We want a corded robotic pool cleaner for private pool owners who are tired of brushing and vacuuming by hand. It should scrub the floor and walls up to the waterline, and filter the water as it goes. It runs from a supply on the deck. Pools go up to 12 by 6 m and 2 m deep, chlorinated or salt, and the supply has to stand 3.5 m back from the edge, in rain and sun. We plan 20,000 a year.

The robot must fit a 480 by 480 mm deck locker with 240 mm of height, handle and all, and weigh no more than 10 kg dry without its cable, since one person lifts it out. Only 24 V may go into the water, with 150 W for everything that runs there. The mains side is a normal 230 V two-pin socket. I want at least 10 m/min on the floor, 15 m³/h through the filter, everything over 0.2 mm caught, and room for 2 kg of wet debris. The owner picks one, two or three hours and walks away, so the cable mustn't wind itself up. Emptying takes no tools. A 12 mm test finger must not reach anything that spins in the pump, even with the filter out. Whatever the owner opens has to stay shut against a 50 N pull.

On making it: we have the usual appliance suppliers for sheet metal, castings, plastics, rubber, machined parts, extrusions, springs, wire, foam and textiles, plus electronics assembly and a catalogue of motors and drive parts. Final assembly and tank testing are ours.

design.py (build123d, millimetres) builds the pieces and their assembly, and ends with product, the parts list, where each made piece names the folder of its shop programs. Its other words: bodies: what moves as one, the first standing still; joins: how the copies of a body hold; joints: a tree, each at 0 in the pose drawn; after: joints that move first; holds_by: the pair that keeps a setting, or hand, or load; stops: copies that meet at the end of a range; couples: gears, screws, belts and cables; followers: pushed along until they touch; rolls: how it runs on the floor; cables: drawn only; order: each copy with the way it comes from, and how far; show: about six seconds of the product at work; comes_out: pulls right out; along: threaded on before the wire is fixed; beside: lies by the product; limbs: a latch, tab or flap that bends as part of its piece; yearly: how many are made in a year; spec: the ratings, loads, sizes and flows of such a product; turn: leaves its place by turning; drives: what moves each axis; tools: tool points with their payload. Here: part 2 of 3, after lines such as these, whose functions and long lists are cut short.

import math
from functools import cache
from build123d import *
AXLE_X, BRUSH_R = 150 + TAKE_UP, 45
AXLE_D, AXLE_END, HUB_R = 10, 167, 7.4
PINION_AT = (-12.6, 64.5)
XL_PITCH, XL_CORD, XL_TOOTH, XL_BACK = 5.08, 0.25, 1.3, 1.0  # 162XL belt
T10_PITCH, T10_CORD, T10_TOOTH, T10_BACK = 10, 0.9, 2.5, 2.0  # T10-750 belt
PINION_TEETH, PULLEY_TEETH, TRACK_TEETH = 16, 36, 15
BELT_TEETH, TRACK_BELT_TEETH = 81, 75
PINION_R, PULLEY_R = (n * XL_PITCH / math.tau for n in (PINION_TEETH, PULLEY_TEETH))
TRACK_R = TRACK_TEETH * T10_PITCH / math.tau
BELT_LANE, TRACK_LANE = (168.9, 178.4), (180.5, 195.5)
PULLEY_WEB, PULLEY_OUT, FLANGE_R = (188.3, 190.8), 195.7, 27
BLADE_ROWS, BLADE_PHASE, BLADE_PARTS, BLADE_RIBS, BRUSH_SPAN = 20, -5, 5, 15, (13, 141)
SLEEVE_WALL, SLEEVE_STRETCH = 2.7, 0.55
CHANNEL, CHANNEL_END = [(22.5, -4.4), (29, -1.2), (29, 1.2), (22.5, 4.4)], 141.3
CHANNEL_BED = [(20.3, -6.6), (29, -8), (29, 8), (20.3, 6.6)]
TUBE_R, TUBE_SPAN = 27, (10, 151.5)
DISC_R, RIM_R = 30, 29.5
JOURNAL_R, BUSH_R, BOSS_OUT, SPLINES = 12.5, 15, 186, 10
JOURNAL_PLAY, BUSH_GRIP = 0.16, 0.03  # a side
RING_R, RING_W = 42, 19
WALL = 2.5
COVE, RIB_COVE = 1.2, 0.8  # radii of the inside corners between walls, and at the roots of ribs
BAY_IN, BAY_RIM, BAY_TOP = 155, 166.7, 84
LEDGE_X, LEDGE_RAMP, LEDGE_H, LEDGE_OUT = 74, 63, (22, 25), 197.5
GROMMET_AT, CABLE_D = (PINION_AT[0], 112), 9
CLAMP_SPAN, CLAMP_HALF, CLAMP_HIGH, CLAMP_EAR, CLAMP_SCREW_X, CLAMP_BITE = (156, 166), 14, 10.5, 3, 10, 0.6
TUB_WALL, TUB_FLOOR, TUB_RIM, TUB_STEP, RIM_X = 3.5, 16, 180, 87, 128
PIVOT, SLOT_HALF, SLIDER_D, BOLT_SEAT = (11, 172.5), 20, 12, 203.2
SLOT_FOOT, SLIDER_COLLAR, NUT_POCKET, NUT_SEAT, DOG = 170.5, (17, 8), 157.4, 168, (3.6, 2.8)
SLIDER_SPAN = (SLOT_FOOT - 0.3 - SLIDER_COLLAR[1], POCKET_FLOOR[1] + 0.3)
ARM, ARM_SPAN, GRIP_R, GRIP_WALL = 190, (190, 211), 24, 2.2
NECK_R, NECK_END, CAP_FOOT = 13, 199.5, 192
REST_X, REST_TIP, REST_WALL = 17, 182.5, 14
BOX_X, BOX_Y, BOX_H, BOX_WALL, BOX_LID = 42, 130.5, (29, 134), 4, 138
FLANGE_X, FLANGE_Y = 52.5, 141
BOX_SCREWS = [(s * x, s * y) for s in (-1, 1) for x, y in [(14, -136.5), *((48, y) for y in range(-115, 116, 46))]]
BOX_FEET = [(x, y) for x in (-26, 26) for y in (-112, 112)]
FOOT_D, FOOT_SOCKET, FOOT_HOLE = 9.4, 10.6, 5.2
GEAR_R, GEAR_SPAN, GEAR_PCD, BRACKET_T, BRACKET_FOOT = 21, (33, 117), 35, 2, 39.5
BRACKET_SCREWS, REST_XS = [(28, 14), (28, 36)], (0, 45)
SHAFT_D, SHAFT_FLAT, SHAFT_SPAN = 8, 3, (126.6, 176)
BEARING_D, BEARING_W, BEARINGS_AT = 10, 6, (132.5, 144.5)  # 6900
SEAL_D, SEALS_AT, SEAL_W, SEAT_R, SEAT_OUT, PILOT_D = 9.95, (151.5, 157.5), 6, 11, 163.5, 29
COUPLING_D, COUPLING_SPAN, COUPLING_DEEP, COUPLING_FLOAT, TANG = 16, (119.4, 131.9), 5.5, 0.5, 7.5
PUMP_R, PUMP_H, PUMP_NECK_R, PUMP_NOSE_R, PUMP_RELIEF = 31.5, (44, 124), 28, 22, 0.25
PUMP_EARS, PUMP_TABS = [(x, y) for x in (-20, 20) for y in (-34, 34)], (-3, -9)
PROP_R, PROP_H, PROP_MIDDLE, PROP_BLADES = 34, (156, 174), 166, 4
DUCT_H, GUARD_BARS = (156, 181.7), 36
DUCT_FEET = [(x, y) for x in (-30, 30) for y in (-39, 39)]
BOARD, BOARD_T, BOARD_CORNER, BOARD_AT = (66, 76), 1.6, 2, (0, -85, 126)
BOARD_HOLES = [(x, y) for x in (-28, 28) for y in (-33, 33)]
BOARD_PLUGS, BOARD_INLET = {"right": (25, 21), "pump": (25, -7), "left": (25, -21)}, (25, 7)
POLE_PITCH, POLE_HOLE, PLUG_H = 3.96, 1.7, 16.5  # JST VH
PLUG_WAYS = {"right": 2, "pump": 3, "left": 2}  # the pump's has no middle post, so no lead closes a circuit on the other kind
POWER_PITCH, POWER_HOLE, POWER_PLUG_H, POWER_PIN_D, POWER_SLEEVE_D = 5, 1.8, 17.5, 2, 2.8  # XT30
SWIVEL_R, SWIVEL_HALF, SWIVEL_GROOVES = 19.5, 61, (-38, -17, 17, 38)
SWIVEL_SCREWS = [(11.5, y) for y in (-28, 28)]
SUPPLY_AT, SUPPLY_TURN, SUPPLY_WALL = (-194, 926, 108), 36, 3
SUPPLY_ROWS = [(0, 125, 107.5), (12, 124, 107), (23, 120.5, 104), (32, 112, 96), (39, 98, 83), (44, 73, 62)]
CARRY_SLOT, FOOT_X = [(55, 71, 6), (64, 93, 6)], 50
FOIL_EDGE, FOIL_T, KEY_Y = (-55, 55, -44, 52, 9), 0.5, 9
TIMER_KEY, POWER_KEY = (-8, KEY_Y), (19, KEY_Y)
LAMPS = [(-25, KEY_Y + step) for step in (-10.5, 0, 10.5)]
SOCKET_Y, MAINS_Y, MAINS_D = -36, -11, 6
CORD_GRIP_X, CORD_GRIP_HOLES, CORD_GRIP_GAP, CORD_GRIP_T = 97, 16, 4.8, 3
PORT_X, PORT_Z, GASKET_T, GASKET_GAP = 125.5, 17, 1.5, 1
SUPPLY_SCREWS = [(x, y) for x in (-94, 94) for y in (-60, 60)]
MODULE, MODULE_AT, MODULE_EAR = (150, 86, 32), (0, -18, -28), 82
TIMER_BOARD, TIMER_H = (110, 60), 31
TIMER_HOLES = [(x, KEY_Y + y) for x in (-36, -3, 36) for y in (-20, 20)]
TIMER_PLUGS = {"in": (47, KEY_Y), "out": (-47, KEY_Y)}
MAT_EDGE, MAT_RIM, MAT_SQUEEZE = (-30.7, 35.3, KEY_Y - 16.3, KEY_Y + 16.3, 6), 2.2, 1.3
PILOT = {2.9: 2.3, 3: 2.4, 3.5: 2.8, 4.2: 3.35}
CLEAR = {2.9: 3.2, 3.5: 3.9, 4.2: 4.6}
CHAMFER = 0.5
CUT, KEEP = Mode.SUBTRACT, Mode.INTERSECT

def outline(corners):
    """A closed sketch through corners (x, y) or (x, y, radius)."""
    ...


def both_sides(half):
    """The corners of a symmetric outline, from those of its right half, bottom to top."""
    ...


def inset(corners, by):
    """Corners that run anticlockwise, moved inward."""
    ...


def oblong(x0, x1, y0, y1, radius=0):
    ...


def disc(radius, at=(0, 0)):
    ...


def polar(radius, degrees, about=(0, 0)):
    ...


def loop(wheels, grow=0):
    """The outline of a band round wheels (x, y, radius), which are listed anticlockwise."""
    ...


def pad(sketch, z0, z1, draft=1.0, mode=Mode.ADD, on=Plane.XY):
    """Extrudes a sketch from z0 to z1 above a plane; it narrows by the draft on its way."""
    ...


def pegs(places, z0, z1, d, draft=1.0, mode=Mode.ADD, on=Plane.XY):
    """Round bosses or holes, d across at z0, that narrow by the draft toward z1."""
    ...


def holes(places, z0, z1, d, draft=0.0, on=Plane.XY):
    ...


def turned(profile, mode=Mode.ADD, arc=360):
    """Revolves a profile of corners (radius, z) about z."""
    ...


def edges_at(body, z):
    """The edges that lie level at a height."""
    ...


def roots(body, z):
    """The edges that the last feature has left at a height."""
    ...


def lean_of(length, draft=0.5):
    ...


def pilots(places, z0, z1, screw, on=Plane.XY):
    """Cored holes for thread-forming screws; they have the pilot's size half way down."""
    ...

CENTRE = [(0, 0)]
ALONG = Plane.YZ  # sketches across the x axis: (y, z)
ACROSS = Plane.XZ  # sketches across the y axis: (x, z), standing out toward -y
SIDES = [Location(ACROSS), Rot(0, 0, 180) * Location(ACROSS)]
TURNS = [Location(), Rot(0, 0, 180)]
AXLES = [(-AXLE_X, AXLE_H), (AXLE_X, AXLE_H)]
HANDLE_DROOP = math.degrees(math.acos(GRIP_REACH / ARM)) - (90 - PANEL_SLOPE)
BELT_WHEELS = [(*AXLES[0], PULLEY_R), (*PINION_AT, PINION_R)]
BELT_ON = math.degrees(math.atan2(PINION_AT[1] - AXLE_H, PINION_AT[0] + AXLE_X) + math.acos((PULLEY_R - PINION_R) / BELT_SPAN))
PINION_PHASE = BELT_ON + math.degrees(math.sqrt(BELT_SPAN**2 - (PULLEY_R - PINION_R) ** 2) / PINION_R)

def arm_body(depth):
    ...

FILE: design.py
def make_handle_arm():
    outer, ceiling = ARM_SPAN[1], ARM_SPAN[1] - 2.8
    with BuildPart() as ribs:
        for x in (45, 88, 131):
            pad(oblong(x - 0.9, x + 0.9, -30, 30), outer, 196)
        pad(oblong(-1.1, 1.1, -30, 30), outer, 193)
        pad(oblong(-30, 45, -1.1, 1.1), outer, 193.5)
        add(arm_body(1.4), mode=KEEP)
    with BuildPart() as arm:
        add(arm_body(0))
        add(arm_body(2.8), mode=CUT)
        fillet(roots(arm, ceiling), 2)
        pad(loop([(27, 0, 14), (ARM, 0, 17.5)]), outer, outer - 0.7, 0, CUT)
        pegs(CENTRE, ceiling + 0.5, BOLT_SEAT - WALL, 17.4)
        fillet(roots(arm, ceiling), COVE)
        pegs(CENTRE, BOLT_SEAT - WALL, SLIDER_SPAN[1], 15, 0.5)
        # Seat of the grip, with a key; ribs
        seat = NECK_END + WALL
        pegs([(ARM, 0)], ceiling + 0.5, seat, 13)
        fillet(roots(arm, ceiling), COVE)
        for x0, x1 in ((45, ARM - 22), (ARM - 13, ARM - 5.8), (ARM + 5.8, ARM + 13)):
            pad(oblong(x0, x1, -0.9, 0.9), ceiling + 0.5, seat - 1.1)
        add(ribs.part)
        # A cross rib lands on the floor of the trim's recess, and the lying arm stays clear of the cover
        half = (REST_WALL - (REST_X + 1.2) * math.sin(math.radians(HANDLE_DROOP))) / math.cos(math.radians(HANDLE_DROOP)) + lean_of(ceiling - REST_TIP, 0.55)
        pad(oblong(REST_X - 1.4, REST_X + 1.4, -half, half), ceiling + 0.5, REST_TIP, 0.55)
        # A slot for the slider's dogs; the M6 pivot bolt is driven from outside, in a hexagonal recess
        pad(oblong(-DOG[0] / 2 - 0.1, DOG[0] / 2 + 0.1, -8, 8), SLIDER_SPAN[1], SLIDER_SPAN[1] + DOG[1] + 0.2, 0, CUT)
        pad(outline([polar(6.6, a) for a in range(0, 360, 60)]), outer, BOLT_SEAT, 3.5, CUT)
        holes(CENTRE, BOLT_SEAT, SLIDER_SPAN[1], 6.7, 0.5)
        holes([(ARM, 0)], outer, seat + WALL, 8.8, 1)
        holes([(ARM, 0)], seat, outer, CLEAR[4.2])
        for x, y in ((31, 13), (104, 14.6)):
            for s in (-1, 1):
                pad(oblong(x - 3.5, x + 3.5, s * y - 1.4, s * y + 1.4), outer, ceiling - 0.5, 0, CUT)
        pad(oblong(ARM + 16.5, ARM + 19.5, -2.5, 2.5), outer, seat + 2, 0, CUT)
    return arm.part


@cache
def grip_body(by):
    """The float, waisted for the hand; x points away from the pivot, z runs across the robot."""
    full, slim, end = 68, 44, ARM_SPAN[0] - 0.2
    with BuildPart() as body:
        for z in range(-full, full + 1, 4):
            ramp = full - 4 - slim
            u = min(max((abs(z) - slim) / ramp, 0), 1)
            t, slope = u * u * (3 - 2 * u), 6 * u * (1 - u) * (2 * GRIP_R - 30.5) / ramp
            more = by * (math.hypot(1, slope) - 1) / 2  # keeps the wall even on the ramp
            with BuildSketch(Plane.XY.offset(z)):
                with Locations((-8.5 * (1 - t) - more, 0)):
                    Ellipse(15 + (GRIP_R - 15) * t - by - more, 21.5 + (GRIP_R - 21.5) * t - by)
        loft()
        for s in (-1, 1):
            turned([(0, s * full), (GRIP_R - by, s * full), (GRIP_R - by, s * (end - by), 3.2 - by), (NECK_R - by, s * (end - by), 0.5 + by), (NECK_R - by, s * (NECK_END + by)), (0, s * (NECK_END + by))])
    return body.part


def make_grip():
    with BuildPart() as grip:
        add(grip_body(0))
        add(grip_body(GRIP_WALL), mode=CUT)
    return grip.part


def make_grip_plug():
    """Welded over each neck, whose outside the blow mould sizes; it seals the float and takes the arm's screw"""
    bore, outside, top = NECK_R + 0.05, NECK_R + 2.3, NECK_END + WALL
    with BuildPart() as plug:
        turned([(0, 186), (4.1, 186), (4.3, NECK_END), (bore, NECK_END), (bore + 0.07, CAP_FOOT + 1), (bore + 0.6, CAP_FOOT), (outside, CAP_FOOT), (outside - 0.1, top), (0, top)])
        pilots(CENTRE, top, 187.8, 4.2)
        for s in (-1, 1):
            pad(oblong(*sorted((s * 5.6, s * (outside + 1))), -1, 1), top, top - 1.2, 0, CUT)
    return plug.part


def make_slider():
    """It turns and slides in the trim's slot. Its pocket holds the nut, and its dogs in the arm hold it while the bolt is driven"""
    (low, top), (d, thick), (wide, high) = SLIDER_SPAN, SLIDER_COLLAR, DOG
    with BuildPart() as slider:
        turned([(3.2, low), (d / 2 - 0.1, low), (d / 2, low + thick), (SLIDER_D / 2, low + thick), (SLIDER_D / 2 - 0.09, top + high - CHAMFER), (SLIDER_D / 2 - CHAMFER, top + high), (3.2, top + high), (3.1, top), (3.2, NUT_SEAT)])
        for s in (-1, 1):
            pad(oblong(*sorted((s * wide / 2, s * d)), -d, d), top, top + high, 0, CUT)
        pad(hexagon(10.25), low, NUT_SEAT, 0.55, CUT)
    return slider.part


# ======== Rollers

def tube_r(z):
    return TUBE_R - lean_of(TUBE_SPAN[1] - z)


def channel(more, z0, z1, corners=CHANNEL):
    """The dovetail along the tube that holds and turns the brush, grown by more; its draft widens it toward the middle."""
    with BuildPart() as body:
        loft([Pos(0, 0, z) * outline(inset(corners, -more - lean_of(TUBE_SPAN[1] - z, 0.55))) for z in (z0, z1)], ruled=True)
    return body.part


def make_roller_tube():
    z0, z1 = TUBE_SPAN
    with BuildPart() as tube:
        turned([(AXLE_D / 2 + 0.1, z0), (tube_r(z0), z0), (TUBE_R, z1), (TUBE_R - WALL, z1), (tube_r(z0 + WALL) - WALL, z0 + WALL), (HUB_R + 0.2, z0 + WALL), (HUB_R, z0 + 14), (AXLE_D / 2 + 0.25, z0 + 14)])
        with BuildPart(mode=Mode.PRIVATE) as bed:
            add(channel(0, z0, CHANNEL_END + WALL, CHANNEL_BED))
            pegs(CENTRE, z1, z0, 2 * TUBE_R - WALL, 0.5, KEEP)
        add(bed.part)
        add(channel(0, z0, CHANNEL_END), mode=CUT)
        holes([polar(16, a) for a in range(45, 360, 90)], z0, z0 + WALL, 9)
        pad(oblong(-3.2, 3.2, -30, 30), z1, z1 - 4, 1, CUT)
    return tube.part


def splines(root, tip, width, cove):
    with BuildSketch() as star:
        Circle(root)
        with PolarLocations(tip / 2, SPLINES):
            Rectangle(tip, width)
        fillet(star.vertices().filter_by(lambda corner: Vector(corner).length < tip), cove)
    return star.sketch


def make_roller_end():
    seat, face, floor, end = TUBE_SPAN[1], BAY_IN - 0.5, 170, PULLEY_WEB[0]
    bore = TUBE_R - WALL
    with BuildPart() as roller_end:
        turned([(0, end), (0, floor - WALL), (AXLE_D / 2 + 0.1, floor - WALL), (AXLE_D / 2 + 0.26, seat), (HUB_R - 0.3, seat), (HUB_R - 0.1, floor - WALL, COVE), (9.9, floor - WALL, COVE), (10.1, seat),
                (bore - 2.3, seat, COVE), (bore - 2.2, seat - 7), (bore - 0.6, seat - 7), (bore - 0.16, seat - 6), (bore - 0.1, seat), (DISC_R, seat), (DISC_R, face),
                (JOURNAL_R, face, RIB_COVE), (JOURNAL_R - lean_of(end - face), end - 0.5), (JOURNAL_R - 0.8, end)])
        pad(splines(7.9, 9.8, 2.9, 0.6), end, floor, 0.5, CUT)
        chamfer(roots(roller_end, end), 0.4)
        pegs(CENTRE, floor, end, 8.8, 0.5)
        pilots(CENTRE, end, floor, 4.2)
        for s in (-1, 1):  # lugs drive the tube by its notches
            pad(oblong(-3.1, 3.1, *sorted((s * (bore - 1), s * (TUBE_R - 0.2)))), seat, seat - 3.5)
    return roller_end.part


def make_bush():
    length, bore, outside = BOSS_OUT - BAY_IN, JOURNAL_R + JOURNAL_PLAY, BUSH_R + BUSH_GRIP
    with BuildPart() as bush:
        turned([(bore + 0.7, BAY_IN), (outside - lean_of(length) - 0.5, BAY_IN), (outside - lean_of(length - 1), BAY_IN + 1), (outside, BOSS_OUT), (17.4, BOSS_OUT), (17.4, BOSS_OUT + 2),
                (bore - lean_of(length + 2), BOSS_OUT + 2), (bore - lean_of(1), BAY_IN + 1)])
        pad(oblong(-2, 2, -17.2, 1 - BUSH_R), BOSS_OUT, BOSS_OUT - 2.6, 0)  # a key in the boss's notch
    return bush.part


def make_brush():
    """It wraps round the tube, and both its edges hook into the channel."""
    z0, z1 = BRUSH_SPAN
    base, step = TUBE_R + SLEEVE_WALL, (z1 - z0) / BLADE_PARTS
    with BuildPart() as row:
        pad(outline([(base - 2.5, -1.1), (BRUSH_R, -0.7), (BRUSH_R, 0.7), (base - 2.5, 1.1)]), z0, z1, 0)
        with Locations([(BRUSH_R, 0, z0 + step * k) for k in range(1, BLADE_PARTS)]):
            Box(12, 4, 1.3, mode=CUT)
        with Locations([(0, 0, z0 + (z1 - z0) * (k + 0.5) / BLADE_RIBS) for k in range(BLADE_RIBS)]):
            pad(outline([(base - 2.5, 0), (base - 2.5, -5), (BRUSH_R - 6, -4), (BRUSH_R - 4, 0)]), -1, 1, 0)
    with BuildPart() as brush:
        turned([(0, z0), (tube_r(z0) + SLEEVE_WALL, z0), (tube_r(z1) + SLEEVE_WALL, z1), (0, z1)])
        with PolarLocations(0, BLADE_ROWS, BLADE_PHASE):
            add(row.part)
        turned([(0, z0), (tube_r(z0) - SLEEVE_STRETCH, z0), (tube_r(z1) - SLEEVE_STRETCH, z1), (0, z1)], CUT)
        with BuildPart(mode=Mode.PRIVATE) as hooks:
            add(channel(-0.05, z0, z1))
            pegs(CENTRE, z1, z0, 2 * TUBE_R + 2, 0.5, KEEP)
        add(hooks.part)
        pad(oblong(0, BRUSH_R, -0.5, 0.5), z0, z1, 0, CUT)
    return brush.part


def make_centre_ring():
    half = RING_W / 2
    with BuildPart() as ring:
        upper = [(RING_R - 0.2, half, 0.6), (RING_R - 2.4, half), (RING_R - 2.6, 1.3, COVE), (HUB_R + 0.6, 1.3, COVE), (HUB_R + 0.4, half), (AXLE_D / 2 + 0.22, half)]
        turned([(RING_R, 0), *upper, (AXLE_D / 2 + 0.12, 0), *((r, -z, *rest) for r, z, *rest in reversed(upper))])
        with PolarLocations(0, 6):
            for s in (-1, 1):
                pad(oblong(HUB_R, RING_R - 1.5, -0.8, 0.8), 0, s * (half - 2))
    return ring.part


def make_axle():
    with BuildPart() as axle:
        Cylinder(AXLE_D / 2, 2 * AXLE_END)
        chamfer(axle.edges().filter_by(GeomType.CIRCLE), CHAMFER)
    return axle.part


# ======== Pulleys and belts

def tooth_gaps(radius, count, phase, deep, mouth, floor, z0, z1, root=0):
    """Cuts a pulley's gaps from z0, where the mould opens, to z1; root is the radius of their corners."""
    flare = (mouth - floor) / 2 / deep
    with PolarLocations(0, count, phase):
        pad(outline([(radius - deep - 0.1, -floor / 2, root), (radius + 1, -mouth / 2 - flare), (radius + 1, mouth / 2 + flare), (radius - deep - 0.1, floor / 2, root)]), z0, z1, 0.5, CUT)


def make_pulley():
    inner, outer = PULLEY_R - XL_CORD, TRACK_R - T10_CORD
    foot, lane, step = BAY_RIM + 0.5, BELT_LANE[0] - 0.2, TRACK_LANE[0] - 0.3
    with BuildPart() as pulley:
        turned([(inner - 3.4, foot), (inner + 1.6, foot), (inner + 1.6, lane), (inner, lane), (inner - 0.1, step), (outer, step), (outer - 0.14, PULLEY_OUT), (18.7, PULLEY_OUT), (18.6, PULLEY_WEB[1], COVE),
                (CLEAR[4.2] / 2, PULLEY_WEB[1]), (CLEAR[4.2] / 2, PULLEY_WEB[0]), (18.4, PULLEY_WEB[0], COVE), (18.6, step - WALL, COVE), (inner - 3.5, step - WALL, COVE)])
        tooth_gaps(inner, PULLEY_TEETH, BELT_ON, XL_TOOTH + 0.1, 3.1, 1.75, step, lane, 0.4)
        tooth_gaps(outer, TRACK_TEETH, 90, T10_TOOTH + 0.1, 6.2, 4.2, PULLEY_OUT, step, RIB_COVE)
        pad(splines(7.6, 9.5, 2.5, 0.7), PULLEY_WEB[0], 172, 0.5)
        fillet(roots(pulley, PULLEY_WEB[0]), 0.6)
        holes(CENTRE, 172, PULLEY_WEB[0], 9.8, 0.5)
    return pulley.part


def make_pulley_flange():
    """A piece of its own, so that the pulley leaves its mould"""
    seat, top = PULLEY_WEB[1], PULLEY_OUT + 1.7
    with BuildPart() as flange:
        turned([(CLEAR[4.2] / 2, seat), (6.3, seat), (6.5, PULLEY_OUT), (16.8, PULLEY_OUT), (16.9, PULLEY_OUT - 2), (18.2, PULLEY_OUT - 2), (18.6, PULLEY_OUT), (FLANGE_R, PULLEY_OUT),
                (FLANGE_R, top, 0.6), (4.6, top), (4.4, seat + 2), (CLEAR[4.2] / 2, seat + 2)])
    return flange.part


def flatted(d):
    """The section of a shaft with its flat."""
    with BuildSketch() as section:
        Circle(d / 2)
        add(oblong(-d, d, SHAFT_FLAT + (d - SHAFT_D) / 2, d), mode=CUT)
    return section.sketch


def squared(play):
    """The section of the drive shaft's end."""
    with BuildSketch() as section:
        Circle(SHAFT_D / 2 + play)
        Rectangle(SQUARE + 2 * play, SQUARE + 2 * play, mode=KEEP)
    return section.sketch


PINION_FOOT, SQUARE, PINION_WASHER = 165.5, 6, 0.8


def make_pinion():
    radius, lane, top = PINION_R - XL_CORD, BELT_LANE[1] + 0.2, TRACK_LANE[0] - 0.6
    with BuildPart() as pinion:
        turned([(0, PINION_FOOT), (radius - 0.1, PINION_FOOT), (radius, lane), (15, lane), (15, top), (0, top)])
        tooth_gaps(radius, PINION_TEETH, PINION_PHASE, XL_TOOTH + 0.1, 3.1, 1.75, PINION_FOOT, lane)
        turned([(6.6, PINION_FOOT), (9, PINION_FOOT), (8.8, lane - 3), (6.8, lane - 3)], CUT)
        pad(squared(0.15), PINION_FOOT, SHAFT_SPAN[1], 0.55, CUT)
        holes(CENTRE, top, SHAFT_SPAN[1], 9.7, 1)
    return pinion.part


def toothed_belt(wheels, count, cord, tooth, back, root, tip, lane):
    pitch_line = loop(wheels).outer_wire()
    with BuildSketch() as band:
        add(loop(wheels, back - cord))
        add(loop(wheels, -cord), mode=CUT)
        places = [Location((*tuple(pitch_line @ (k / count))[:2], 0), (0, 0, math.degrees(math.atan2(*tuple(pitch_line % (k / count))[1::-1])))) for k in range(count)]
        with Locations(places):
            add(outline([(-root / 2, cord - 0.2), (root / 2, cord - 0.2), (tip / 2, cord + tooth), (-tip / 2, cord + tooth)]))
    with BuildPart() as belt:
        pad(band.sketch, *lane, 0)
    return belt.part


def make_drive_belt():
    return toothed_belt(BELT_WHEELS, BELT_TEETH, XL_CORD, XL_TOOTH, XL_BACK, 2.6, 1.35, BELT_LANE)


def make_track():
    under = LEDGE_H[0] - T10_TOOTH - T10_CORD + 10
    wheels = [(*AXLES[0], TRACK_R), (-LEDGE_RAMP, under, 10), (LEDGE_RAMP, under, 10), (*AXLES[1], TRACK_R)]
    return toothed_belt(wheels, TRACK_BELT_TEETH, T10_CORD, T10_TOOTH, T10_BACK, 5.3, 3.4, TRACK_LANE)


# ======== Motor unit

def box_outline(by):
    return oblong(by - BOX_X, BOX_X - by, by - BOX_Y, BOX_Y - by, 12 - by)


def box_flange():
    return oblong(-FLANGE_X, FLANGE_X, -FLANGE_Y, FLANGE_Y, 16)


BRACKET_AT = Pos(PINION_AT[0], -GEAR_SPAN[1], BRACKET_FOOT)
BRACKET_BOSSES = [(s * (PINION_AT[0] + x), s * (y - GEAR_SPAN[1])) for s in (1, -1) for x, y in BRACKET_SCREWS]
BRACKET_RESTS = [(s * (PINION_AT[0] + x), s * (y - GEAR_SPAN[1])) for s in (1, -1) for x in REST_XS for _, y in BRACKET_SCREWS]
GLAND_SEAT, GROOVE_DEEP, CORD_D = BOX_Y + 0.5, 2.3, 3
GLAND_GROOVE, PUMP_GROOVE = 1.15, (47.4, 53, 1.5)  # for O-rings 16 x 1.5 and 48 x 2
BOSS_ROOT, THROAT_D = BOX_Y - 3, 18.5


def make_motor_box():
    low, top = BOX_H
    floor = low + BOX_WALL
    with BuildPart() as box:
        pad(box_outline(0), top, low)
        fillet(box.edges().group_by(Axis.Z)[0], 1.5 * BOX_WALL)
        pad(box_flange(), top, top - 4.3, 2)
        fillet(roots(box, top - 4.3).filter_by(lambda edge: abs(edge.center().X) < BOX_X and abs(edge.center().Y) < BOX_Y), BOX_WALL / 2)
        pegs(BOX_SCREWS, top - 4, top - 12, 7.8)
        pegs(BOX_FEET, low, TUB_FLOOR + TUB_WALL, FOOT_D)
        fillet(roots(box, low), COVE)
        for side in SIDES:
            # The boss is piloted in the side plate with 0.1 of play, which sets the belt's centres and takes its pull
            root = PILOT_D - 0.2 + 2 * lean_of(BAY_IN + WALL / 2 - BOSS_ROOT, 1)
            pegs([PINION_AT], BOSS_ROOT, SEAT_OUT - 1.2, root, on=side)
            fillet(box.edges(Select.NEW), COVE)
            pegs([PINION_AT], SEAT_OUT - 1.2, SEAT_OUT, root - 2 * lean_of(SEAT_OUT - 1.2 - BOSS_ROOT, 1), 30, on=side)
            pad(oblong(-30, 5, top - 4.7, top - 3), BOX_Y - 1, FLANGE_Y - 0.3, on=side)  # draft for the slide
        pad(outline([(GROMMET_AT[0] + x, h, r) for x, h, r in ((-12, 100, 11), (12, 100, 11), (12.5, top - 4, 0), (-12.5, top - 4, 0))]), BOX_Y - 3, GLAND_SEAT, 0, on=SIDES[0])
        pad(box_outline(BOX_WALL), top, floor, mode=CUT)
        fillet(roots(box, floor), BOX_WALL / 2)
        with BuildSketch(Plane.XY.offset(top)):  # groove for the O-ring
            add(box_outline(-1.7))
            add(box_outline(2), mode=CUT)
        extrude(amount=-GROOVE_DEEP, mode=CUT)
        fillet(roots(box, top - GROOVE_DEEP), 0.6)
        pegs(BRACKET_BOSSES, floor, BRACKET_FOOT, 8)
        fillet(roots(box, floor), COVE)
        pegs(BRACKET_RESTS, floor, BRACKET_FOOT, 3.5)
        pilots(BRACKET_BOSSES, BRACKET_FOOT, floor - 1.6, 3.5)
        pilots(BOX_SCREWS, top, top - 12, 3.5)
        pilots(BOX_FEET, TUB_FLOOR + TUB_WALL, low + 0.8, 4.2)
        for side in SIDES:  # seat of two 6900 bearings and two lip seals
            holes([PINION_AT], SEAT_OUT, BEARINGS_AT[0], 2 * SEAT_R, on=side)
            holes([PINION_AT], SEAT_OUT, SEAT_OUT - 0.6, 2 * SEAT_R + 0.7, 30, side)
            holes([PINION_AT], BEARINGS_AT[0], BOX_Y - 6, THROAT_D, 1, side)
        holes([GROMMET_AT], GLAND_SEAT, BOX_Y - 6, 16.4, 1, SIDES[0])
        holes([GROMMET_AT], GLAND_SEAT, GLAND_SEAT - GLAND_GROOVE, 19.9, 0, SIDES[0])
    return box.part


BOARD_PLACE = Pos(*BOARD_AT) * Rot(180, 0, 0)
BOARD_BOSSES = [(BOARD_AT[0] + x, BOARD_AT[1] - y) for x, y in BOARD_HOLES]
PUMP_SEALS_AT = (BOX_LID, BOX_LID + SEAL_W)


def make_box_lid():
    under, (inner, outer, deep) = BOX_H[1], PUMP_GROOVE
    with BuildPart() as lid:
        pad(box_flange(), under, BOX_LID, 2)
        pad(box_outline(BOX_WALL + 0.3), under, under - 3, 5)
        pad(box_outline(BOX_WALL + 2.5), under - 3, under, 1, CUT)
        # The pump motor's nose stands through it in the water, on an O-ring
        holes(CENTRE, under, BOX_LID, 2 * PUMP_NOSE_R + 0.4, 0.55)
        pad(disc(outer / 2) - disc(inner / 2), under, under + deep, 0, CUT)
        holes(CENTRE, under, under + PUMP_RELIEF, 2 * PUMP_NECK_R + 1)  # clear of the motor's shoulder, so that its ears seat on their bosses
        pegs(PUMP_EARS, under, PUMP_H[1], 9.4)
        pilots(PUMP_EARS, PUMP_H[1], under + 0.8, 4.2)
        pegs(BOARD_BOSSES, under, BOARD_AT[2], 6.6)
        pilots(BOARD_BOSSES, BOARD_AT[2], under + 0.7, 2.9)
        pegs(DUCT_FEET, BOX_LID, DUCT_H[0], 8)
        pilots(DUCT_FEET, DUCT_H[0], BOX_LID + 1, 3.5)
        for y in range(50, 117, 22):
            for turn in TURNS:
                pad(turn * oblong(-40, 40, y - 1.1, y + 1.1), BOX_LID, BOX_LID + 5)
        holes(BOX_SCREWS, BOX_LID, under, CLEAR[3.5] + 0.1, 1)
    return lid.part


def make_box_seal():
    with BuildPart() as ring:
        path = box_outline(0.15).outer_wire()
        with BuildSketch(Plane(path @ 0, z_dir=path % 0)):
            Circle(CORD_D / 2)
        sweep(path=path)
    return ring.part


GEAR_SCREWS = [polar(GEAR_PCD / 2, a) for a in range(45, 360, 90)]
BRACKET_X, BRACKET_LENGTH, BRACKET_HEIGHT, BRACKET_R, BRACKET_BORE = (-21.5, 47.5), 45, 47, 2, 16
BRACKET_AXIS, BRACKET_CORNER, GEAR_HOLE = PINION_AT[1] - BRACKET_FOOT, 3, 4.5


def make_motor_bracket():
    t, r = BRACKET_T, BRACKET_R
    with BuildPart() as bracket:
        pad(outline([(-t, 0, r + t), (BRACKET_LENGTH, 0), (BRACKET_LENGTH, t), (0, t, r), (0, BRACKET_HEIGHT), (-t, BRACKET_HEIGHT)]), *BRACKET_X, 0, on=ALONG)
        fillet([*bracket.edges().filter_by(Axis.Z).group_by(Axis.Y)[-1], *bracket.edges().filter_by(Axis.Y).group_by(Axis.Z)[-1]], BRACKET_CORNER)
        holes(BRACKET_SCREWS, 0, t, CLEAR[3.5])
        holes([(0, BRACKET_AXIS)], 0, t, BRACKET_BORE, on=ACROSS)
        holes([(x, BRACKET_AXIS + h) for x, h in GEAR_SCREWS], 0, t, GEAR_HOLE, on=ACROSS)
    return bracket.part


SHOULDER_D, END_TAP, LEAD_IN, TANG_END = 13, 10, 2.3, COUPLING_SPAN[1] + 0.2
SEAL_TRACK = (BEARINGS_AT[1] + BEARING_W + 0.5, PINION_FOOT - LEAD_IN)


def make_drive_shaft():
    """Its two bearings take the belt's pull. The seals' track is a little under their journals, and a cone leads the lips onto it."""
    (z0, z1), (inner, outer), (track_start, track_end) = SHAFT_SPAN, BEARINGS_AT, SEAL_TRACK
    r, journal, collar, track, c = SHAFT_D / 2, BEARING_D / 2, SHOULDER_D / 2, SEAL_D / 2, CHAMFER
    with BuildPart() as shaft:
        turned([(0, z0), (journal - 2 * c, z0), (journal, z0 + 2 * c), (journal, inner + BEARING_W), (collar, inner + BEARING_W), (collar, outer), (journal, outer), (journal, track_start - 0.2),
                (track, track_start), (track, track_end), (r, PINION_FOOT), (r, z1 - c), (r - c, z1), (0, z1)])
        turned([(0, z1), (2, z1), (2, z1 - END_TAP), (1.65, z1 - END_TAP), (1.65, z1 - END_TAP - 2), (0, z1 - END_TAP - 3)], CUT)
        for across, start, end in ((TANG, z0, TANG_END), (SQUARE, PINION_FOOT, z1)):
            pad(disc(BEARING_D) - oblong(-across / 2, across / 2, -across / 2, across / 2), start, end, 0, CUT)
    return shaft.part


def coupling_slots():
    """For the gearmotor's two flats and for the shaft's tang; they lie at right angles, and each is longer than what it holds."""
    return [oblong(-x, x, -y, y, 0.5) for x, y in ((SHAFT_D / 2 + COUPLING_FLOAT, SHAFT_FLAT + 0.05), (TANG / 2 + 0.05, TANG / 2 + COUPLING_FLOAT))]


def make_coupling():
    """An Oldham sleeve: it passes torque only, and lets the gearmotor stand 0.5 off the shaft's axis."""
    (z0, z1), (motor, shaft) = COUPLING_SPAN, coupling_slots()
    with BuildPart() as coupling:
        pegs(CENTRE, z0, z1, COUPLING_D, 0)
        pad(motor, z0, z0 + COUPLING_DEEP, 0, CUT)
        pad(shaft, z1, z1 - COUPLING_DEEP, 0, CUT)
    return coupling.part


def make_cable_clamp():
    """One of two halves that are screwed together round the floating cable; two ridges bite its sheath."""
    half, x = (CLAMP_SPAN[1] - CLAMP_SPAN[0]) / 2, CLAMP_SCREW_X
    with BuildPart() as clamp:
        pad(oblong(-CLAMP_HALF, CLAMP_HALF, -half, half, 1.5), 0, CLAMP_EAR, 0)
        pad(oblong(-6.9, 6.9, -half, half), CLAMP_EAR, CABLE_D / 2 + 2.3)
        pegs([(-x, 0)], CLAMP_EAR, CLAMP_HIGH, 7.2)
        holes(CENTRE, -half, half, CABLE_D - 2 * CLAMP_BITE, on=ACROSS)
        for start, end in ((-half, -3), (-1.5, 1.5), (3, half)):
            holes(CENTRE, start, end, CABLE_D, on=ACROSS)
        holes([(x, 0)], 0, CLAMP_EAR, CLEAR[2.9])
        pilots([(-x, 0)], 0, CLAMP_HIGH, 2.9)
    return clamp.part

def blade_loft(lower, upper, margin=0.0, flare=0.0):
    """A twisted blade, between two heights over its middle line, from which it may flare; it lifts the water when it turns anticlockwise, seen from above."""
    middle, sections = PROP_MIDDLE, []
    for r, chord, rise in ((6, 5, 5.5), (PROP_R + 1 + margin, 17, 4.5)):
        y, z = chord + margin, rise * (chord + margin) / chord
        corners = [(s, h, lean_of(abs(h), flare)) for s, h in ((-1, lower), (1, lower), (1, upper), (-1, upper))]
        sections.append(Wire.make_polygon([(r + more if r > PROP_R else r - more, s * (y + more), middle - s * (z + more * rise / chord) + h) for s, h, more in corners]))
    return Solid.make_loft(sections, ruled=True)


def make_propeller():
    low, top = PROP_H
    with BuildPart() as propeller:
        with PolarLocations(0, PROP_BLADES):
            add(blade_loft(-1.3, 1.3))
        pegs(CENTRE, low, top, 2 * PROP_R, 0, KEEP)
        for end in PROP_H:
            pegs(CENTRE, PROP_MIDDLE, end, 15)
        pad(flatted(SHAFT_D + 0.34), low, top - 2, 0.55, CUT)
        holes(CENTRE, top, top - 2, 4.4)
    return propeller.part


def make_duct():
    low, top = DUCT_H
    r = PROP_R + 1.2
    with BuildPart() as duct:
        turned([(r + 4.5, low), (r + 7.3, low), (r + 7.3, low + 1.5), (r + 2.8, low + 5.5, 2), (r + 2.4, top), (r, top), (r + 0.35, low + 4, 4.5)])
        for x, y in DUCT_FEET:
            angle = math.degrees(math.atan2(y, x))
            pad(Rot(0, 0, angle) * outline([(r + 5.5, -5), (math.hypot(x, y) + 5, -5, 4.5), (math.hypot(x, y) + 5, 5, 4.5), (r + 5.5, 5)]), low, low + WALL, 0)
        holes(DUCT_FEET, low, low + WALL, CLEAR[3.5])
        with PolarLocations(0, GUARD_BARS):  # 5.4 apart, they keep a child's finger from the propeller while a basket is out
            pad(oblong(r + 4.6, r + 7.2, -0.97, 0.97), low, BOX_LID + 0.5, 0.55)
    return duct.part


def bare_board(size, middle, places, plugs, power_plugs):
    with BuildPart() as board:
        pad(Pos(*middle) * oblong(-size[0] / 2, size[0] / 2, -size[1] / 2, size[1] / 2, BOARD_CORNER), 0, BOARD_T, 0)
        holes(places, 0, BOARD_T, CLEAR[2.9])
        for (x, y), span, d in (*((at, POLE_PITCH * (PLUG_WAYS[name] - 1), POLE_HOLE) for name, at in plugs.items()), *((at, POWER_PITCH, POWER_HOLE) for at in power_plugs)):
            holes([(x, y - span / 2), (x, y + span / 2)], 0, BOARD_T, d)
    return board.part


def make_control_board():
    return bare_board(BOARD, (0, 0), BOARD_HOLES, BOARD_PLUGS, [BOARD_INLET])


def make_timer_board():
    return bare_board(TIMER_BOARD, (0, KEY_Y), TIMER_HOLES, {}, TIMER_PLUGS.values())


# ======== Swivel

@cache
def capsule(by):
    r, end = SWIVEL_R - by, SWIVEL_HALF - by
    with BuildPart() as body:
        revolve(outline([(0, -end), (r, -end, r - 3), (r, end, r - 3), (0, end)]), Axis.Y)
    return body.part


SLIP_R, SLIP_HALF, STUB_D, STUB_END, SHEATH_END = 11, 17, 12, 25, 39
FERRULE_D, FERRULE_NECK_D, FERRULE_SHOULDER, FERRULE_END, THRUST_T = 13.4, 10.4, 47, 56, 2
FERRULE_START, FERRULE_STEP = SLIP_HALF + 2.5, FERRULE_SHOULDER - 1
POUR_HOLES, POUR_D = (STUB_END + 3, FERRULE_STEP - 3), 3
THRUST_RIB, CORE_D, CORES = FERRULE_SHOULDER + THRUST_T + 0.15, 1.8, [(-1.5, 0), (1.5, 0)]


def make_swivel_shell():
    with BuildPart() as inside:
        for y in (-10, 10):
            pad(oblong(-SWIVEL_R, SWIVEL_R, y - 0.9, y + 0.9), SWIVEL_R, 0, 0.5)
        for y in (-SLIP_HALF - 1.1, SLIP_HALF + 1.1, -THRUST_RIB - 1, THRUST_RIB + 1):  # the outer ribs take the cable's pull
            pad(oblong(-SWIVEL_R, SWIVEL_R, y - 1, y + 1), SWIVEL_R, 0, 0.5)
        pegs(SWIVEL_SCREWS, SWIVEL_R, 0, 10.4, 0.5)
        pegs([(-x, y) for x, y in SWIVEL_SCREWS], SWIVEL_R, 0, 6.8, 0.5)
        add(capsule(1.5), mode=KEEP)
    with BuildPart() as shell:
        add(capsule(0))
        add(capsule(WALL), mode=CUT)
        split(bisect_by=Plane.XY)
        add(inside.part)
        for y in SWIVEL_GROOVES:
            revolve(outline([(SWIVEL_R - 0.7, y - 0.4), (SWIVEL_R + 1, y - 0.9), (SWIVEL_R + 1, y + 0.9), (SWIVEL_R - 0.7, y + 0.4)]), Axis.Y, mode=CUT)
        holes(CENTRE, -SLIP_HALF, SLIP_HALF, 2 * SLIP_R, on=ACROSS)
        holes(CENTRE, -FERRULE_SHOULDER, FERRULE_SHOULDER, FERRULE_D + 0.6, on=ACROSS)
        holes(CENTRE, -FERRULE_END, FERRULE_END, FERRULE_NECK_D + 0.6, on=ACROSS)
        holes(CENTRE, -SWIVEL_HALF, SWIVEL_HALF, CABLE_D + 0.6, on=ACROSS)
        holes(SWIVEL_SCREWS, SWIVEL_R, WALL, 6.5, 0.5)
        holes(SWIVEL_SCREWS, 0, WALL, CLEAR[2.9])
        pilots([(-x, y) for x, y in SWIVEL_SCREWS], 0, 11.5, 2.9)
    return shell.part


# ======== Supply: x across its face, y up, z toward the keys

def case_outline(a, b, z=0):
    points = [(a * c / n, b * s / n, z) for c, s in (polar(1, 9 * i) for i in range(40)) for n in [(abs(c) ** 4.6 + abs(s) ** 4.6) ** (1 / 4.6)]]
    return Face(Wire([Edge.make_spline(points, periodic=True, parameters=list(range(41)))]))


@cache
def pillow(by):
    """One half of the case, solid; by is the depth under its outside."""
    rows, sections = SUPPLY_ROWS, []
    for k, (z, a, b) in enumerate(rows):
        before, after = rows[max(k - 1, 0)], rows[min(k + 1, len(rows) - 1)]
        slope = math.atan2(before[1] - after[1], after[0] - before[0]) if k else 0
        a, b, z = a - by * math.cos(slope), b - by * math.cos(slope), z - by * (1 if after is rows[k] else math.sin(slope) if k else 0.3)
        sections.append(case_outline(a, b, z))
    with BuildPart() as body:
        loft(sections)
    return body.part


def carry_slot(by):
    with BuildPart() as slot:
        pad(outline(inset(both_sides(CARRY_SLOT), -by - 4.5)), 45, -2, 5.5)
    return slot.part


def supply_shell(bosses, foot):
    """What both halves have: the wall, the carrying slot and the feet."""
    with BuildPart() as room:
        add(pillow(SUPPLY_WALL))
        add(carry_slot(SUPPLY_WALL), mode=CUT)
        fillet(room.edges(Select.NEW).filter_by(lambda edge: min((edge @ 0).Z, (edge @ 1).Z) > 10), SUPPLY_WALL / 2)
        add(bosses, mode=CUT)
    with BuildPart() as shell:
        add(pillow(0))
        for x in (-FOOT_X, FOOT_X):
            pad(oblong(x - 1.6, x + 1.6, -SUPPLY_AT[2], -85), 0, foot, 0.5)
        add(room.part, mode=CUT)
        add(carry_slot(0), mode=CUT)
        pad(oblong(-140, 140, -120, 120), -10, GASKET_GAP / 2, 0, CUT)
    return shell.part


SCREW_JOINT = 12  # the back's tubes reach so far into the front
SOCKET_D, SOCKET_FLAT, RELIEF_D = 20, 9.3, 12
PORTS = [(TURNS[0], SOCKET_Y, SOCKET_D), (TURNS[1], -MAINS_Y, RELIEF_D)]  # side, place and hole
SCREW_GROOVE = 1.15  # for an O-ring 4 x 1.5


def port_pad(y, radius):
    """The outline of a flat seat on the back's side, open toward the rim."""
    return loop([(y, -5, radius + 0.5), (y, PORT_Z, radius)])


def socket_hole(play):
    return disc(SOCKET_D / 2 + play) & oblong(-SOCKET_D, SOCKET_D, -SOCKET_D, SOCKET_FLAT + play)


def make_supply_front():
    face = SUPPLY_ROWS[-1][0]
    with BuildPart() as bosses:
        pegs(SUPPLY_SCREWS, face, SCREW_JOINT, 9.6)
        pegs(TIMER_HOLES, face, TIMER_H + BOARD_T, 6.8)
    with BuildPart() as front:
        add(supply_shell(bosses.part, 26))
        pad(offset(oblong(*FOIL_EDGE), 0.3, mode=Mode.PRIVATE), face, face - FOIL_T, 0, CUT)
        add(key_holes(face - SUPPLY_WALL, face), mode=CUT)
        pilots(SUPPLY_SCREWS, SCREW_JOINT, 34.5, 3.5)
        pilots(TIMER_HOLES, TIMER_H + BOARD_T, face - 2.6, 2.9)
    return front.part


MODULE_SCREWS = [(MODULE_AT[0] + x, MODULE_AT[1]) for x in (-MODULE_EAR, MODULE_EAR)]
CORD_GRIP_SCREWS = [(-CORD_GRIP_X, MAINS_Y + s * CORD_GRIP_HOLES / 2) for s in (-1, 1)]
CORD_GRIP_SEAT = PORT_Z - CORD_GRIP_GAP / 2


def port_pocket(turn, y, d, by=0):
    """The room behind a seat, for the nut or the bead."""
    inner = PORT_X - SUPPLY_WALL + by
    with BuildPart() as pocket:
        pad(port_pad(y, d / 2 + 5 + by), 100, PORT_X, 0, on=ALONG)
        pad(outline([(102.5 - by, -30), (inner + lean_of(30, 0.6), -30), (inner - lean_of(40, 0.6), 40), (104 - by, 40)]), -80, 80, 0, KEEP, ACROSS)
    return turn * pocket.part


def make_supply_back():
    """Drawn like the front; it is turned half round about the upright"""
    face, ribs = SUPPLY_ROWS[-1][0], [MODULE_AT[1] + y for y in (-30, 30)]
    with BuildPart() as bosses:
        pegs(SUPPLY_SCREWS, face, -SCREW_JOINT, 13.6, 0.7)
        pegs(MODULE_SCREWS, face, -MODULE_AT[2], 8)
        # Bosses and bed of the mains cord's grip, which squeezes the cord by a fifth
        pegs(CORD_GRIP_SCREWS, face, CORD_GRIP_SEAT, 7, 0.55)
        pad(oblong(-CORD_GRIP_X - 1.3, 1.3 - CORD_GRIP_X, *(y for _, y in CORD_GRIP_SCREWS)), face, CORD_GRIP_SEAT + CORD_GRIP_GAP, 0.55)
        for y in ribs:
            pad(oblong(-60, 60, y - 1, y + 1), face, -MODULE_AT[2], 0.5)
    with BuildPart() as seats:
        for turn, y, d in PORTS:
            pad(port_pad(y, d / 2 + 5 + SUPPLY_WALL), 100, PORT_X, 0, on=turn * ALONG.location)
        add(pillow(SUPPLY_WALL / 2), mode=CUT)
        pad(oblong(-140, 140, -120, 120), -30, GASKET_GAP / 2, 0, CUT)
    with BuildPart() as back:
        add(supply_shell(bosses.part, 34))
        add(seats.part)
        # Roots of the ribs and of the screws' tubes
        fillet(edges_at(back, face - SUPPLY_WALL).filter_by(lambda edge: abs(edge.center().X) < 62 and any(abs(edge.center().Y - y) < 2 for y in ribs)), RIB_COVE)
        rings = back.edges().filter_by(lambda edge: edge.is_closed and (edge @ 0).Z > 10)
        fillet([rings.sort_by_distance((*at, face / 2))[0] for at in SUPPLY_SCREWS], COVE)
        add([port_pocket(*port) for port in PORTS], mode=CUT)
        pad(Pos(SOCKET_Y, PORT_Z) * socket_hole(0.15), PORT_X, PORT_X - 5, 0.6, CUT, ALONG)
        holes([(MAINS_Y, PORT_Z)], -PORT_X, 5 - PORT_X, RELIEF_D, 0.6, ALONG)
        pegs(SUPPLY_SCREWS, GASKET_GAP / 2, -SCREW_JOINT, 13.6 - 2 * lean_of(face - GASKET_GAP / 2, 0.7), 0.7)
        holes(SUPPLY_SCREWS, face, 3.5 - SCREW_JOINT, 8.8, 0.7)
        holes(SUPPLY_SCREWS, -SCREW_JOINT, 0, CLEAR[3.5])
        holes(SUPPLY_SCREWS, -SCREW_JOINT, SCREW_GROOVE - SCREW_JOINT, 7.6)
        pilots(MODULE_SCREWS, -MODULE_AT[2], face - SUPPLY_WALL - 0.5, 3.5)
        pilots(CORD_GRIP_SCREWS, CORD_GRIP_SEAT, CORD_GRIP_SEAT + 12, 2.9)
        holes(CORD_GRIP_SCREWS, CORD_GRIP_SEAT + 12, CORD_GRIP_SEAT + 20, PILOT[2.9] - 0.2, 0.6)
    return back.part


def make_supply_gasket():
    """Self-adhesive foam, squeezed by a third between the rims"""
    _, a, b = SUPPLY_ROWS[0]
    with BuildSketch() as opening:
        add(case_outline(a - 4.5, b - 4.5))
        add(oblong(-a, a, -b, CARRY_SLOT[0][1] + 6), mode=KEEP)
        add(outline(inset(both_sides(CARRY_SLOT), -4.7)), mode=CUT)
    with BuildSketch() as sheet:
        add(case_outline(a - 0.3, b - 0.3))
        add(opening.sketch, mode=CUT)
        add(outline(inset(both_sides(CARRY_SLOT), -0.5)), mode=CUT)
    with BuildPart() as gasket:
        pad(sheet.sketch, 0, GASKET_T, 0)
    return gasket.part


TIMER_KEY_W, POWER_KEY_D, KEY_PLAY, LAMP_HOLE = 16, 21, 0.4, 3.4
TIMER_KEY_HOLE = (*(middle + s * (TIMER_KEY_W / 2 + KEY_PLAY) for middle in TIMER_KEY for s in (-1, 1)), 3)


def key_holes(z0, z1):
    with BuildPart() as tools:
        pad(oblong(*TIMER_KEY_HOLE), z0, z1, 0)
        pegs([POWER_KEY], z0, z1, POWER_KEY_D + 2 * KEY_PLAY, 0)
        pegs(LAMPS, z0, z1, LAMP_HOLE, 0)
    return tools.part


def make_panel_foil():
    with BuildPart() as foil:
        pad(oblong(*FOIL_EDGE), 0, FOIL_T, 0)
        add(key_holes(0, FOIL_T), mode=CUT)
    return foil.part


def make_key_mat():
    """Its top lies on the inside of the front, at z = 0; the board presses its rim, which seals keys and lamps."""
    half, high, board = TIMER_KEY_W / 2, SUPPLY_WALL + 1.5, TIMER_H + BOARD_T - (SUPPLY_ROWS[-1][0] - SUPPLY_WALL)
    x0, x1, y0, y1, r = MAT_EDGE
    with BuildPart() as mat:
        pad(oblong(*MAT_EDGE), 0, board - MAT_SQUEEZE, 0)
        pad(oblong(x0 + MAT_RIM, x1 - MAT_RIM, y0 + MAT_RIM, y1 - MAT_RIM, r - MAT_RIM), board - MAT_SQUEEZE, -1.2, 0, CUT)
        pad(Pos(*TIMER_KEY) * oblong(-half, half, -half, half, 2.6), 0, high)
        pegs([POWER_KEY], 0, high, POWER_KEY_D)
        fillet(mat.edges().group_by(Axis.Z)[-1], 1)
        pegs([TIMER_KEY, POWER_KEY], -1.2, board + 5.5, 5)  # 0.5 over the switches
        holes(LAMPS, -1.2, 0, 2.6)
    return mat.part


# ======== Bought parts

def round_part(*profile):
    with BuildPart() as part:
        turned(list(profile))
    return part.part


def ring_part(bore, outside, z0, z1):
    return round_part((bore / 2, z0), (outside / 2, z0), (outside / 2, z1), (bore / 2, z1))


def pan_screw(d, length, head, high, point):
    with BuildPart() as screw:
        turned([(0, -length), (d * (0.1 if point > 1 else 0.39), -length), (d / 2, point - length), (d / 2, 0), (head / 2, 0), (head / 2, high, high * 0.55), (0, high)])
        for angle in (0, 90):
            pad(Rot(0, 0, angle) * oblong(-d / 2, d / 2, -d / 9, d / 9), high, high * 0.4, 0, CUT)
    return screw.part


def make_tapping_screw(d, length):
    return pan_screw(d, length, 1.9 * d, 0.83 * d, 0.8 * d)


def make_machine_screw(length):
    return pan_screw(4, length, 8, 3.1, 0.5)


def make_flanged_screw():
    return pan_screw(3, 8, 10, 2, 2)


def hexagon(flats):
    return outline([polar(flats / math.sqrt(3), a) for a in range(0, 360, 60)])


def make_pivot_bolt():
    with BuildPart() as bolt:
        turned([(0, -45), (2.4, -45), (3, -44.4), (3, 0), (5, 0), (5, 5.4), (4.5, 6), (0, 6)])
        pad(hexagon(5), 6, 2.7, 0, CUT)
    return bolt.part


def make_pivot_nut():
    with BuildPart() as nut:
        pad(hexagon(10), 0, 7, 0)
        turned([(3, 0), (5, 0), (5.8, 0.6), (5.8, 4.6), (4.95, 5.2), (4.7, 5.2), (4, 7), (3, 7)], KEEP)
    return nut.part


def make_o_ring(bore, cord):
    with BuildPart() as ring:
        Torus((bore + cord) / 2, cord / 2)
    return ring.part


def make_gearmotor():
    z0, z1 = GEAR_SPAN
    with BuildPart() as motor:
        turned([(0, z0), (6, z0), (6, z0 + 3), (19, z0 + 3, 1.5), (19, z1 - 30), (GEAR_R, z1 - 30), (GEAR_R, z1), (BRACKET_BORE / 2 - 0.1, z1), (BRACKET_BORE / 2 - 0.1, z1 + BRACKET_T),
                (SHAFT_D / 2 + 0.03, z1 + BRACKET_T), (SHAFT_D / 2 + 0.03, z1 - 25), (0, z1 - 25)])
        holes(GEAR_SCREWS, z1, z1 - 9, 4)
        for x in (-6, 6):  # terminals
            pad(oblong(x - 1.5, x + 1.5, 17, 23), z0 + 5, z0 + 6, 0)
    return motor.part


def make_gearmotor_shaft():
    face, end, r = GEAR_SPAN[1], COUPLING_SPAN[0] + COUPLING_DEEP - 0.2, SHAFT_D / 2 - 0.015
    with BuildPart() as shaft:
        turned([(0, face - 24.9), (r, face - 24.9), (r, end - CHAMFER), (r - CHAMFER, end), (0, end)])
        for turn in TURNS:
            pad(turn * oblong(-4, 4, SHAFT_FLAT, 5), COUPLING_SPAN[0] - 0.2, end, 0, CUT)
    return shaft.part


def make_pump_motor():
    """Its end shield holds the shaft's seals and stands in the pump's stream, which carries the heat away."""
    (low, top), neck, nose, bore = PUMP_H, BOX_H[1] - 0.05, PUMP_SEALS_AT[1] + SEAL_W + 0.6, BEARING_D / 2 + 0.03
    x, y = (v + 6 for v in PUMP_EARS[-1])
    with BuildPart() as motor:
        turned([(0, low), (PUMP_R, low, 3), (PUMP_R, top), (PUMP_NECK_R, top), (PUMP_NECK_R, neck), (PUMP_NOSE_R, neck), (PUMP_NOSE_R, nose - 1), (PUMP_NOSE_R - 1, nose),
                (SEAT_R + 0.35, nose), (SEAT_R, nose - 0.6), (SEAT_R, BOX_LID), (bore, BOX_LID), (bore, top), (19.2, top - 3), (19.2, low + 6), (0, low + 6)])
        pad(oblong(-x, x, -y, y, 6) - disc(PUMP_R - 1), top - 3, top, 0)
        holes(PUMP_EARS, top - 3, top, CLEAR[4.2])
        for x in PUMP_TABS:  # terminals
            pad(oblong(x - 1.5, x + 1.5, -37, -25), 96, 97, 0)
    return motor.part


def make_pump_rotor():
    low, top, end, cone = *PUMP_H, PROP_H[1] - 2, PROP_H[0] - 1 - LEAD_IN
    with BuildPart() as rotor:
        turned([(0, low + 6.1), (4, low + 6.1), (4, low + 10), (18.8, low + 10), (18.8, top - 8), (SEAL_D / 2, top - 8), (SEAL_D / 2, cone), (SHAFT_D / 2, cone + LEAD_IN),
                (SHAFT_D / 2, end - 0.5), (SHAFT_D / 2 - 0.5, end), (0, end)])
        pad(oblong(-4, 4, SHAFT_FLAT, 5), PROP_H[0], end, 0, CUT)
        holes(CENTRE, end, end - END_TAP, 4)
    return rotor.part


def make_lip_seal():
    skin, rib, lip = SEAT_R + 0.12, SEAT_R + 0.25, SEAL_D / 2  # the ribbed rubber's allowance for the press fit
    return round_part((lip, 0), (skin, 0), (rib, 1.8), (skin, 2), (rib, 3.8), (skin, 4), (rib, SEAL_W - 0.2), (skin, SEAL_W), (SEAT_R - 1.8, SEAL_W), (SEAT_R - 1.8, 1.8), (lip + 2, 1.8), (lip + 2, SEAL_W - 1), (lip, SEAL_W - 1))


GLAND_THREAD, GLAND_NUT = 12, 5


def make_gland():
    with BuildPart() as gland:
        turned([(0, -GLAND_THREAD), (8, -GLAND_THREAD), (8, 0), (7.6, 0), (7.6, 5.5), (10.6, 5.5), (10.6, 19), (10, 21), (7.6, 25), (0, 25)])
        pad(outline([polar(10.97, a) for a in range(0, 360, 60)]), 0, 3.5, 0)
        holes(CENTRE, -GLAND_THREAD, 25, CABLE_D + 0.1)
    return gland.part


def make_gland_nut():
    with BuildPart() as nut:
        pad(outline([polar(12.7, a) for a in range(0, 360, 60)]), 0, GLAND_NUT, 0)
        holes(CENTRE, 0, GLAND_NUT, 16)
    return nut.part


def make_grommet(bore):
    return round_part((bore / 2, -WALL - 1.2), (9, -WALL - 1.2), (9, -WALL), (8, -WALL), (8, 0), (12, 0), (12, 2, 1.2), (bore / 2, 2))


POLES = {name: [(s * POLE_PITCH * (ways - 1) / 2, 0) for s in (-1, 1)] for name, ways in PLUG_WAYS.items()}
POWER_POLES = [(s * POWER_PITCH / 2, 0) for s in (-1, 1)]


def make_header(motor):
    """JST VH: the wafer, its two posts and the lock that keys the plug."""
    half = POLE_PITCH * PLUG_WAYS[motor] / 2
    with BuildPart() as header:
        pad(oblong(-half, half, -3, 4.2), 0, 3.2, 0)
        pad(oblong(1.4 - half, half - 1.4, 3.1, 4.2), 3.2, 9.4, 0)
        pegs(POLES[motor], 3.2, 10.9, 1.2, 0)
    return header.part


def make_lead_plug(motor):
    half = POLE_PITCH * PLUG_WAYS[motor] / 2
    with BuildPart() as plug:
        pad(oblong(-half, half, -3, 3), 3.2, PLUG_H, 0)
        holes(POLES[motor], 3.2, 11.5, 1.2)
    return plug.part


def power_section(by):
    """XT30: its bevelled end keys the plug."""
    x, y = 5.1 - by, 2.6 - by
    return outline([(-x, 1.2 - y), (1.2 - x, -y), (x, -y), (x, y), (1.2 - x, y), (-x, y - 1.2)])


def make_power_header():
    with BuildPart() as header:
        pad(power_section(0), 0, 10.7, 0)
        pad(power_section(0.6), 10.7, 5, 0, CUT)
        holes(POWER_POLES, 0, 5, POWER_PIN_D)
    return header.part


def make_power_pin():
    with BuildPart() as pin:
        pegs(CENTRE, 0, 10, POWER_PIN_D, 0)
        pegs(CENTRE, 0, -BOARD_T - 1, POWER_HOLE - 0.2, 0)
    return pin.part


def make_power_plug():
    with BuildPart() as plug:
        pad(power_section(0), 10.7, POWER_PLUG_H, 0)
        pad(power_section(0.65), 10.7, 5.2, 0)
        holes(POWER_POLES, 5.2, POWER_PLUG_H, POWER_SLEEVE_D)
    return plug.part


def make_power_sleeve():
    """It grips the pin, and the lead is soldered to its end."""
    with BuildPart() as sleeve:
        pegs(CENTRE, 5.2, POWER_PLUG_H, POWER_SLEEVE_D, 0)
        holes(CENTRE, 5.2, 10.5, POWER_PIN_D)
    return sleeve.part


def make_desiccant():
    with BuildPart() as bag:
        pad(oblong(-22, 22, -30, 30, 5), 0, -8, 0)
        fillet(bag.edges().group_by(Axis.Z)[0], 4)
    return bag.part


def make_slip_ring():
    stub = STUB_D / 2
    return round_part((0, -STUB_END), (stub, -STUB_END), (stub, -SLIP_HALF), (SLIP_R, -SLIP_HALF), (SLIP_R, SLIP_HALF), (stub + 0.05, SLIP_HALF), (stub + 0.05, SLIP_HALF - 2), (8.1, SLIP_HALF - 2), (8.1, -10), (0, -10))


def make_slip_rotor():
    return round_part((0, -9.9), (8, -9.9), (8, SLIP_HALF - 2.1), (STUB_D / 2, SLIP_HALF - 2.1), (STUB_D / 2, STUB_END), (0, STUB_END))


def make_cable_ferrule():
    """Potted on the slip ring's stub and on the cable's sheath; the splices lie between, and its shoulder takes the pull."""
    r, neck, start, step = FERRULE_D / 2, FERRULE_NECK_D / 2, FERRULE_START, FERRULE_STEP
    with BuildPart() as ferrule:
        turned([(STUB_D / 2, start), (r, start), (r, FERRULE_SHOULDER), (neck, FERRULE_SHOULDER), (neck, FERRULE_END), (CABLE_D / 2, FERRULE_END), (CABLE_D / 2, step), (STUB_D / 2, step)])
        holes([(0, z) for z in POUR_HOLES], 0, -r, POUR_D, on=ACROSS)  # to pour and to vent
    return ferrule.part


def make_potting():
    """It fills the ferrule round both splices and the end of the sheath, so that no water reaches the cores or wicks along them."""
    with BuildPart() as resin:
        pegs(CENTRE, STUB_END, FERRULE_STEP, STUB_D, 0)
        holes(CENTRE, SHEATH_END, FERRULE_SHOULDER, CABLE_D)
        holes(CORES, STUB_END, SHEATH_END, CORE_D)
    return resin.part


def make_power_module():
    length, width, high = MODULE
    with BuildPart() as module:
        pad(oblong(-length / 2, length / 2, -width / 2, width / 2, 3), 0, high, 0)
        pad(oblong(-MODULE_EAR - 6, MODULE_EAR + 6, -10, 10, 3), 0, 2, 0)
        holes([(-MODULE_EAR, 0), (MODULE_EAR, 0)], 0, 2, CLEAR[3.5])
    return module.part


SOCKET_SEAL = (1.5, 1.2)  # free and squeezed


def make_socket():
    """The outside of the case is z = 0; a flat on its barrel keeps it from turning."""
    seat = SOCKET_SEAL[1]
    with BuildPart() as socket:
        turned([(0, seat), (13, seat), (13, 6), (10, 6), (10, 22), (7, 22), (7, 10), (0, 10)])
        pad(socket_hole(0), seat, -10, 0)
        pegs(CENTRE, -10, -16, 16, 0)
    return socket.part


def make_socket_nut():
    with BuildPart() as nut:
        pad(hexagon(24), 0, -5, 0)
        holes(CENTRE, 0, -5, SOCKET_D)
    return nut.part


def make_socket_ring():
    return round_part((10, 6), (14.5, 6, 1.5), (14.5, 16, 1.5), (10, 16))


PLUG_END, SLEEVE_END = 69, 98


def make_cable_plug():
    with BuildPart() as plug:
        turned([(0, 10.2), (6.9, 10.2), (6.9, 22.2), (10, 22.2), (10, 16.2), (12.6, 16.2), (12.6, 37, 1.5), (10.5, 39), (12.6, 42, 1), (12.6, 55, 1), (9, 58), (9, PLUG_END), (5.6, PLUG_END), (5.4, SLEEVE_END), (0, SLEEVE_END)])
        pad(oblong(-15, 15, -5, 5, 2), PLUG_END - 12, PLUG_END, 0)
        for x in (-11.5, 11.5):  # the screws of its cord grip
            for side in SIDES:
                pegs([(x, PLUG_END - 6)], 5, 6.8, 5, 12, on=side)
                pad(oblong(x - 1.8, x + 1.8, PLUG_END - 6.4, PLUG_END - 5.6), 6.8, 5.8, 0, CUT, side)
        holes(CENTRE, SLEEVE_END, PLUG_END - 12, CABLE_D + 0.2)
    return plug.part


def make_strain_relief():
    neck, back = RELIEF_D / 2 + 0.4, -SUPPLY_WALL - 0.2
    return round_part((MAINS_D / 2, -8), (5.8, -8), (7.3, back - 1), (7.3, back), (neck, back), (neck, 0), (8, 0), (7, 2.5), (5.5, 2.5), (3.8, 24), (MAINS_D / 2, 24))


def make_cord_grip():
    half = CORD_GRIP_HOLES / 2
    with BuildPart() as bar:
        pad(oblong(-3.5, 3.5, -half - 3.5, half + 3.5, 3), 0, CORD_GRIP_T, 0)
        holes([(0, -half), (0, half)], 0, CORD_GRIP_T, CLEAR[2.9])
    return bar.part


def make_mains_plug():
    with BuildPart() as plug:
        turned([(0, 0), (5, 0), (6, 18), (18, 28, 4), (18, 48), (0, 48)])
        pegs([(-9.5, 0), (9.5, 0)], 48, 67, 4.8, 0)
    return plug.part


def make_lamp():
    return round_part((0, 0), (2.2, 0), (2.2, 7), (1.5, 7), (1.5, 11.6, 1.4), (0, 11.6))


# ======== Places

STATIONS = [side * Pos(*at) for side in SIDES for at in AXLES]  # right rear, right front, left front, left rear
DRIVES = [side * Pos(*PINION_AT) for side in SIDES]
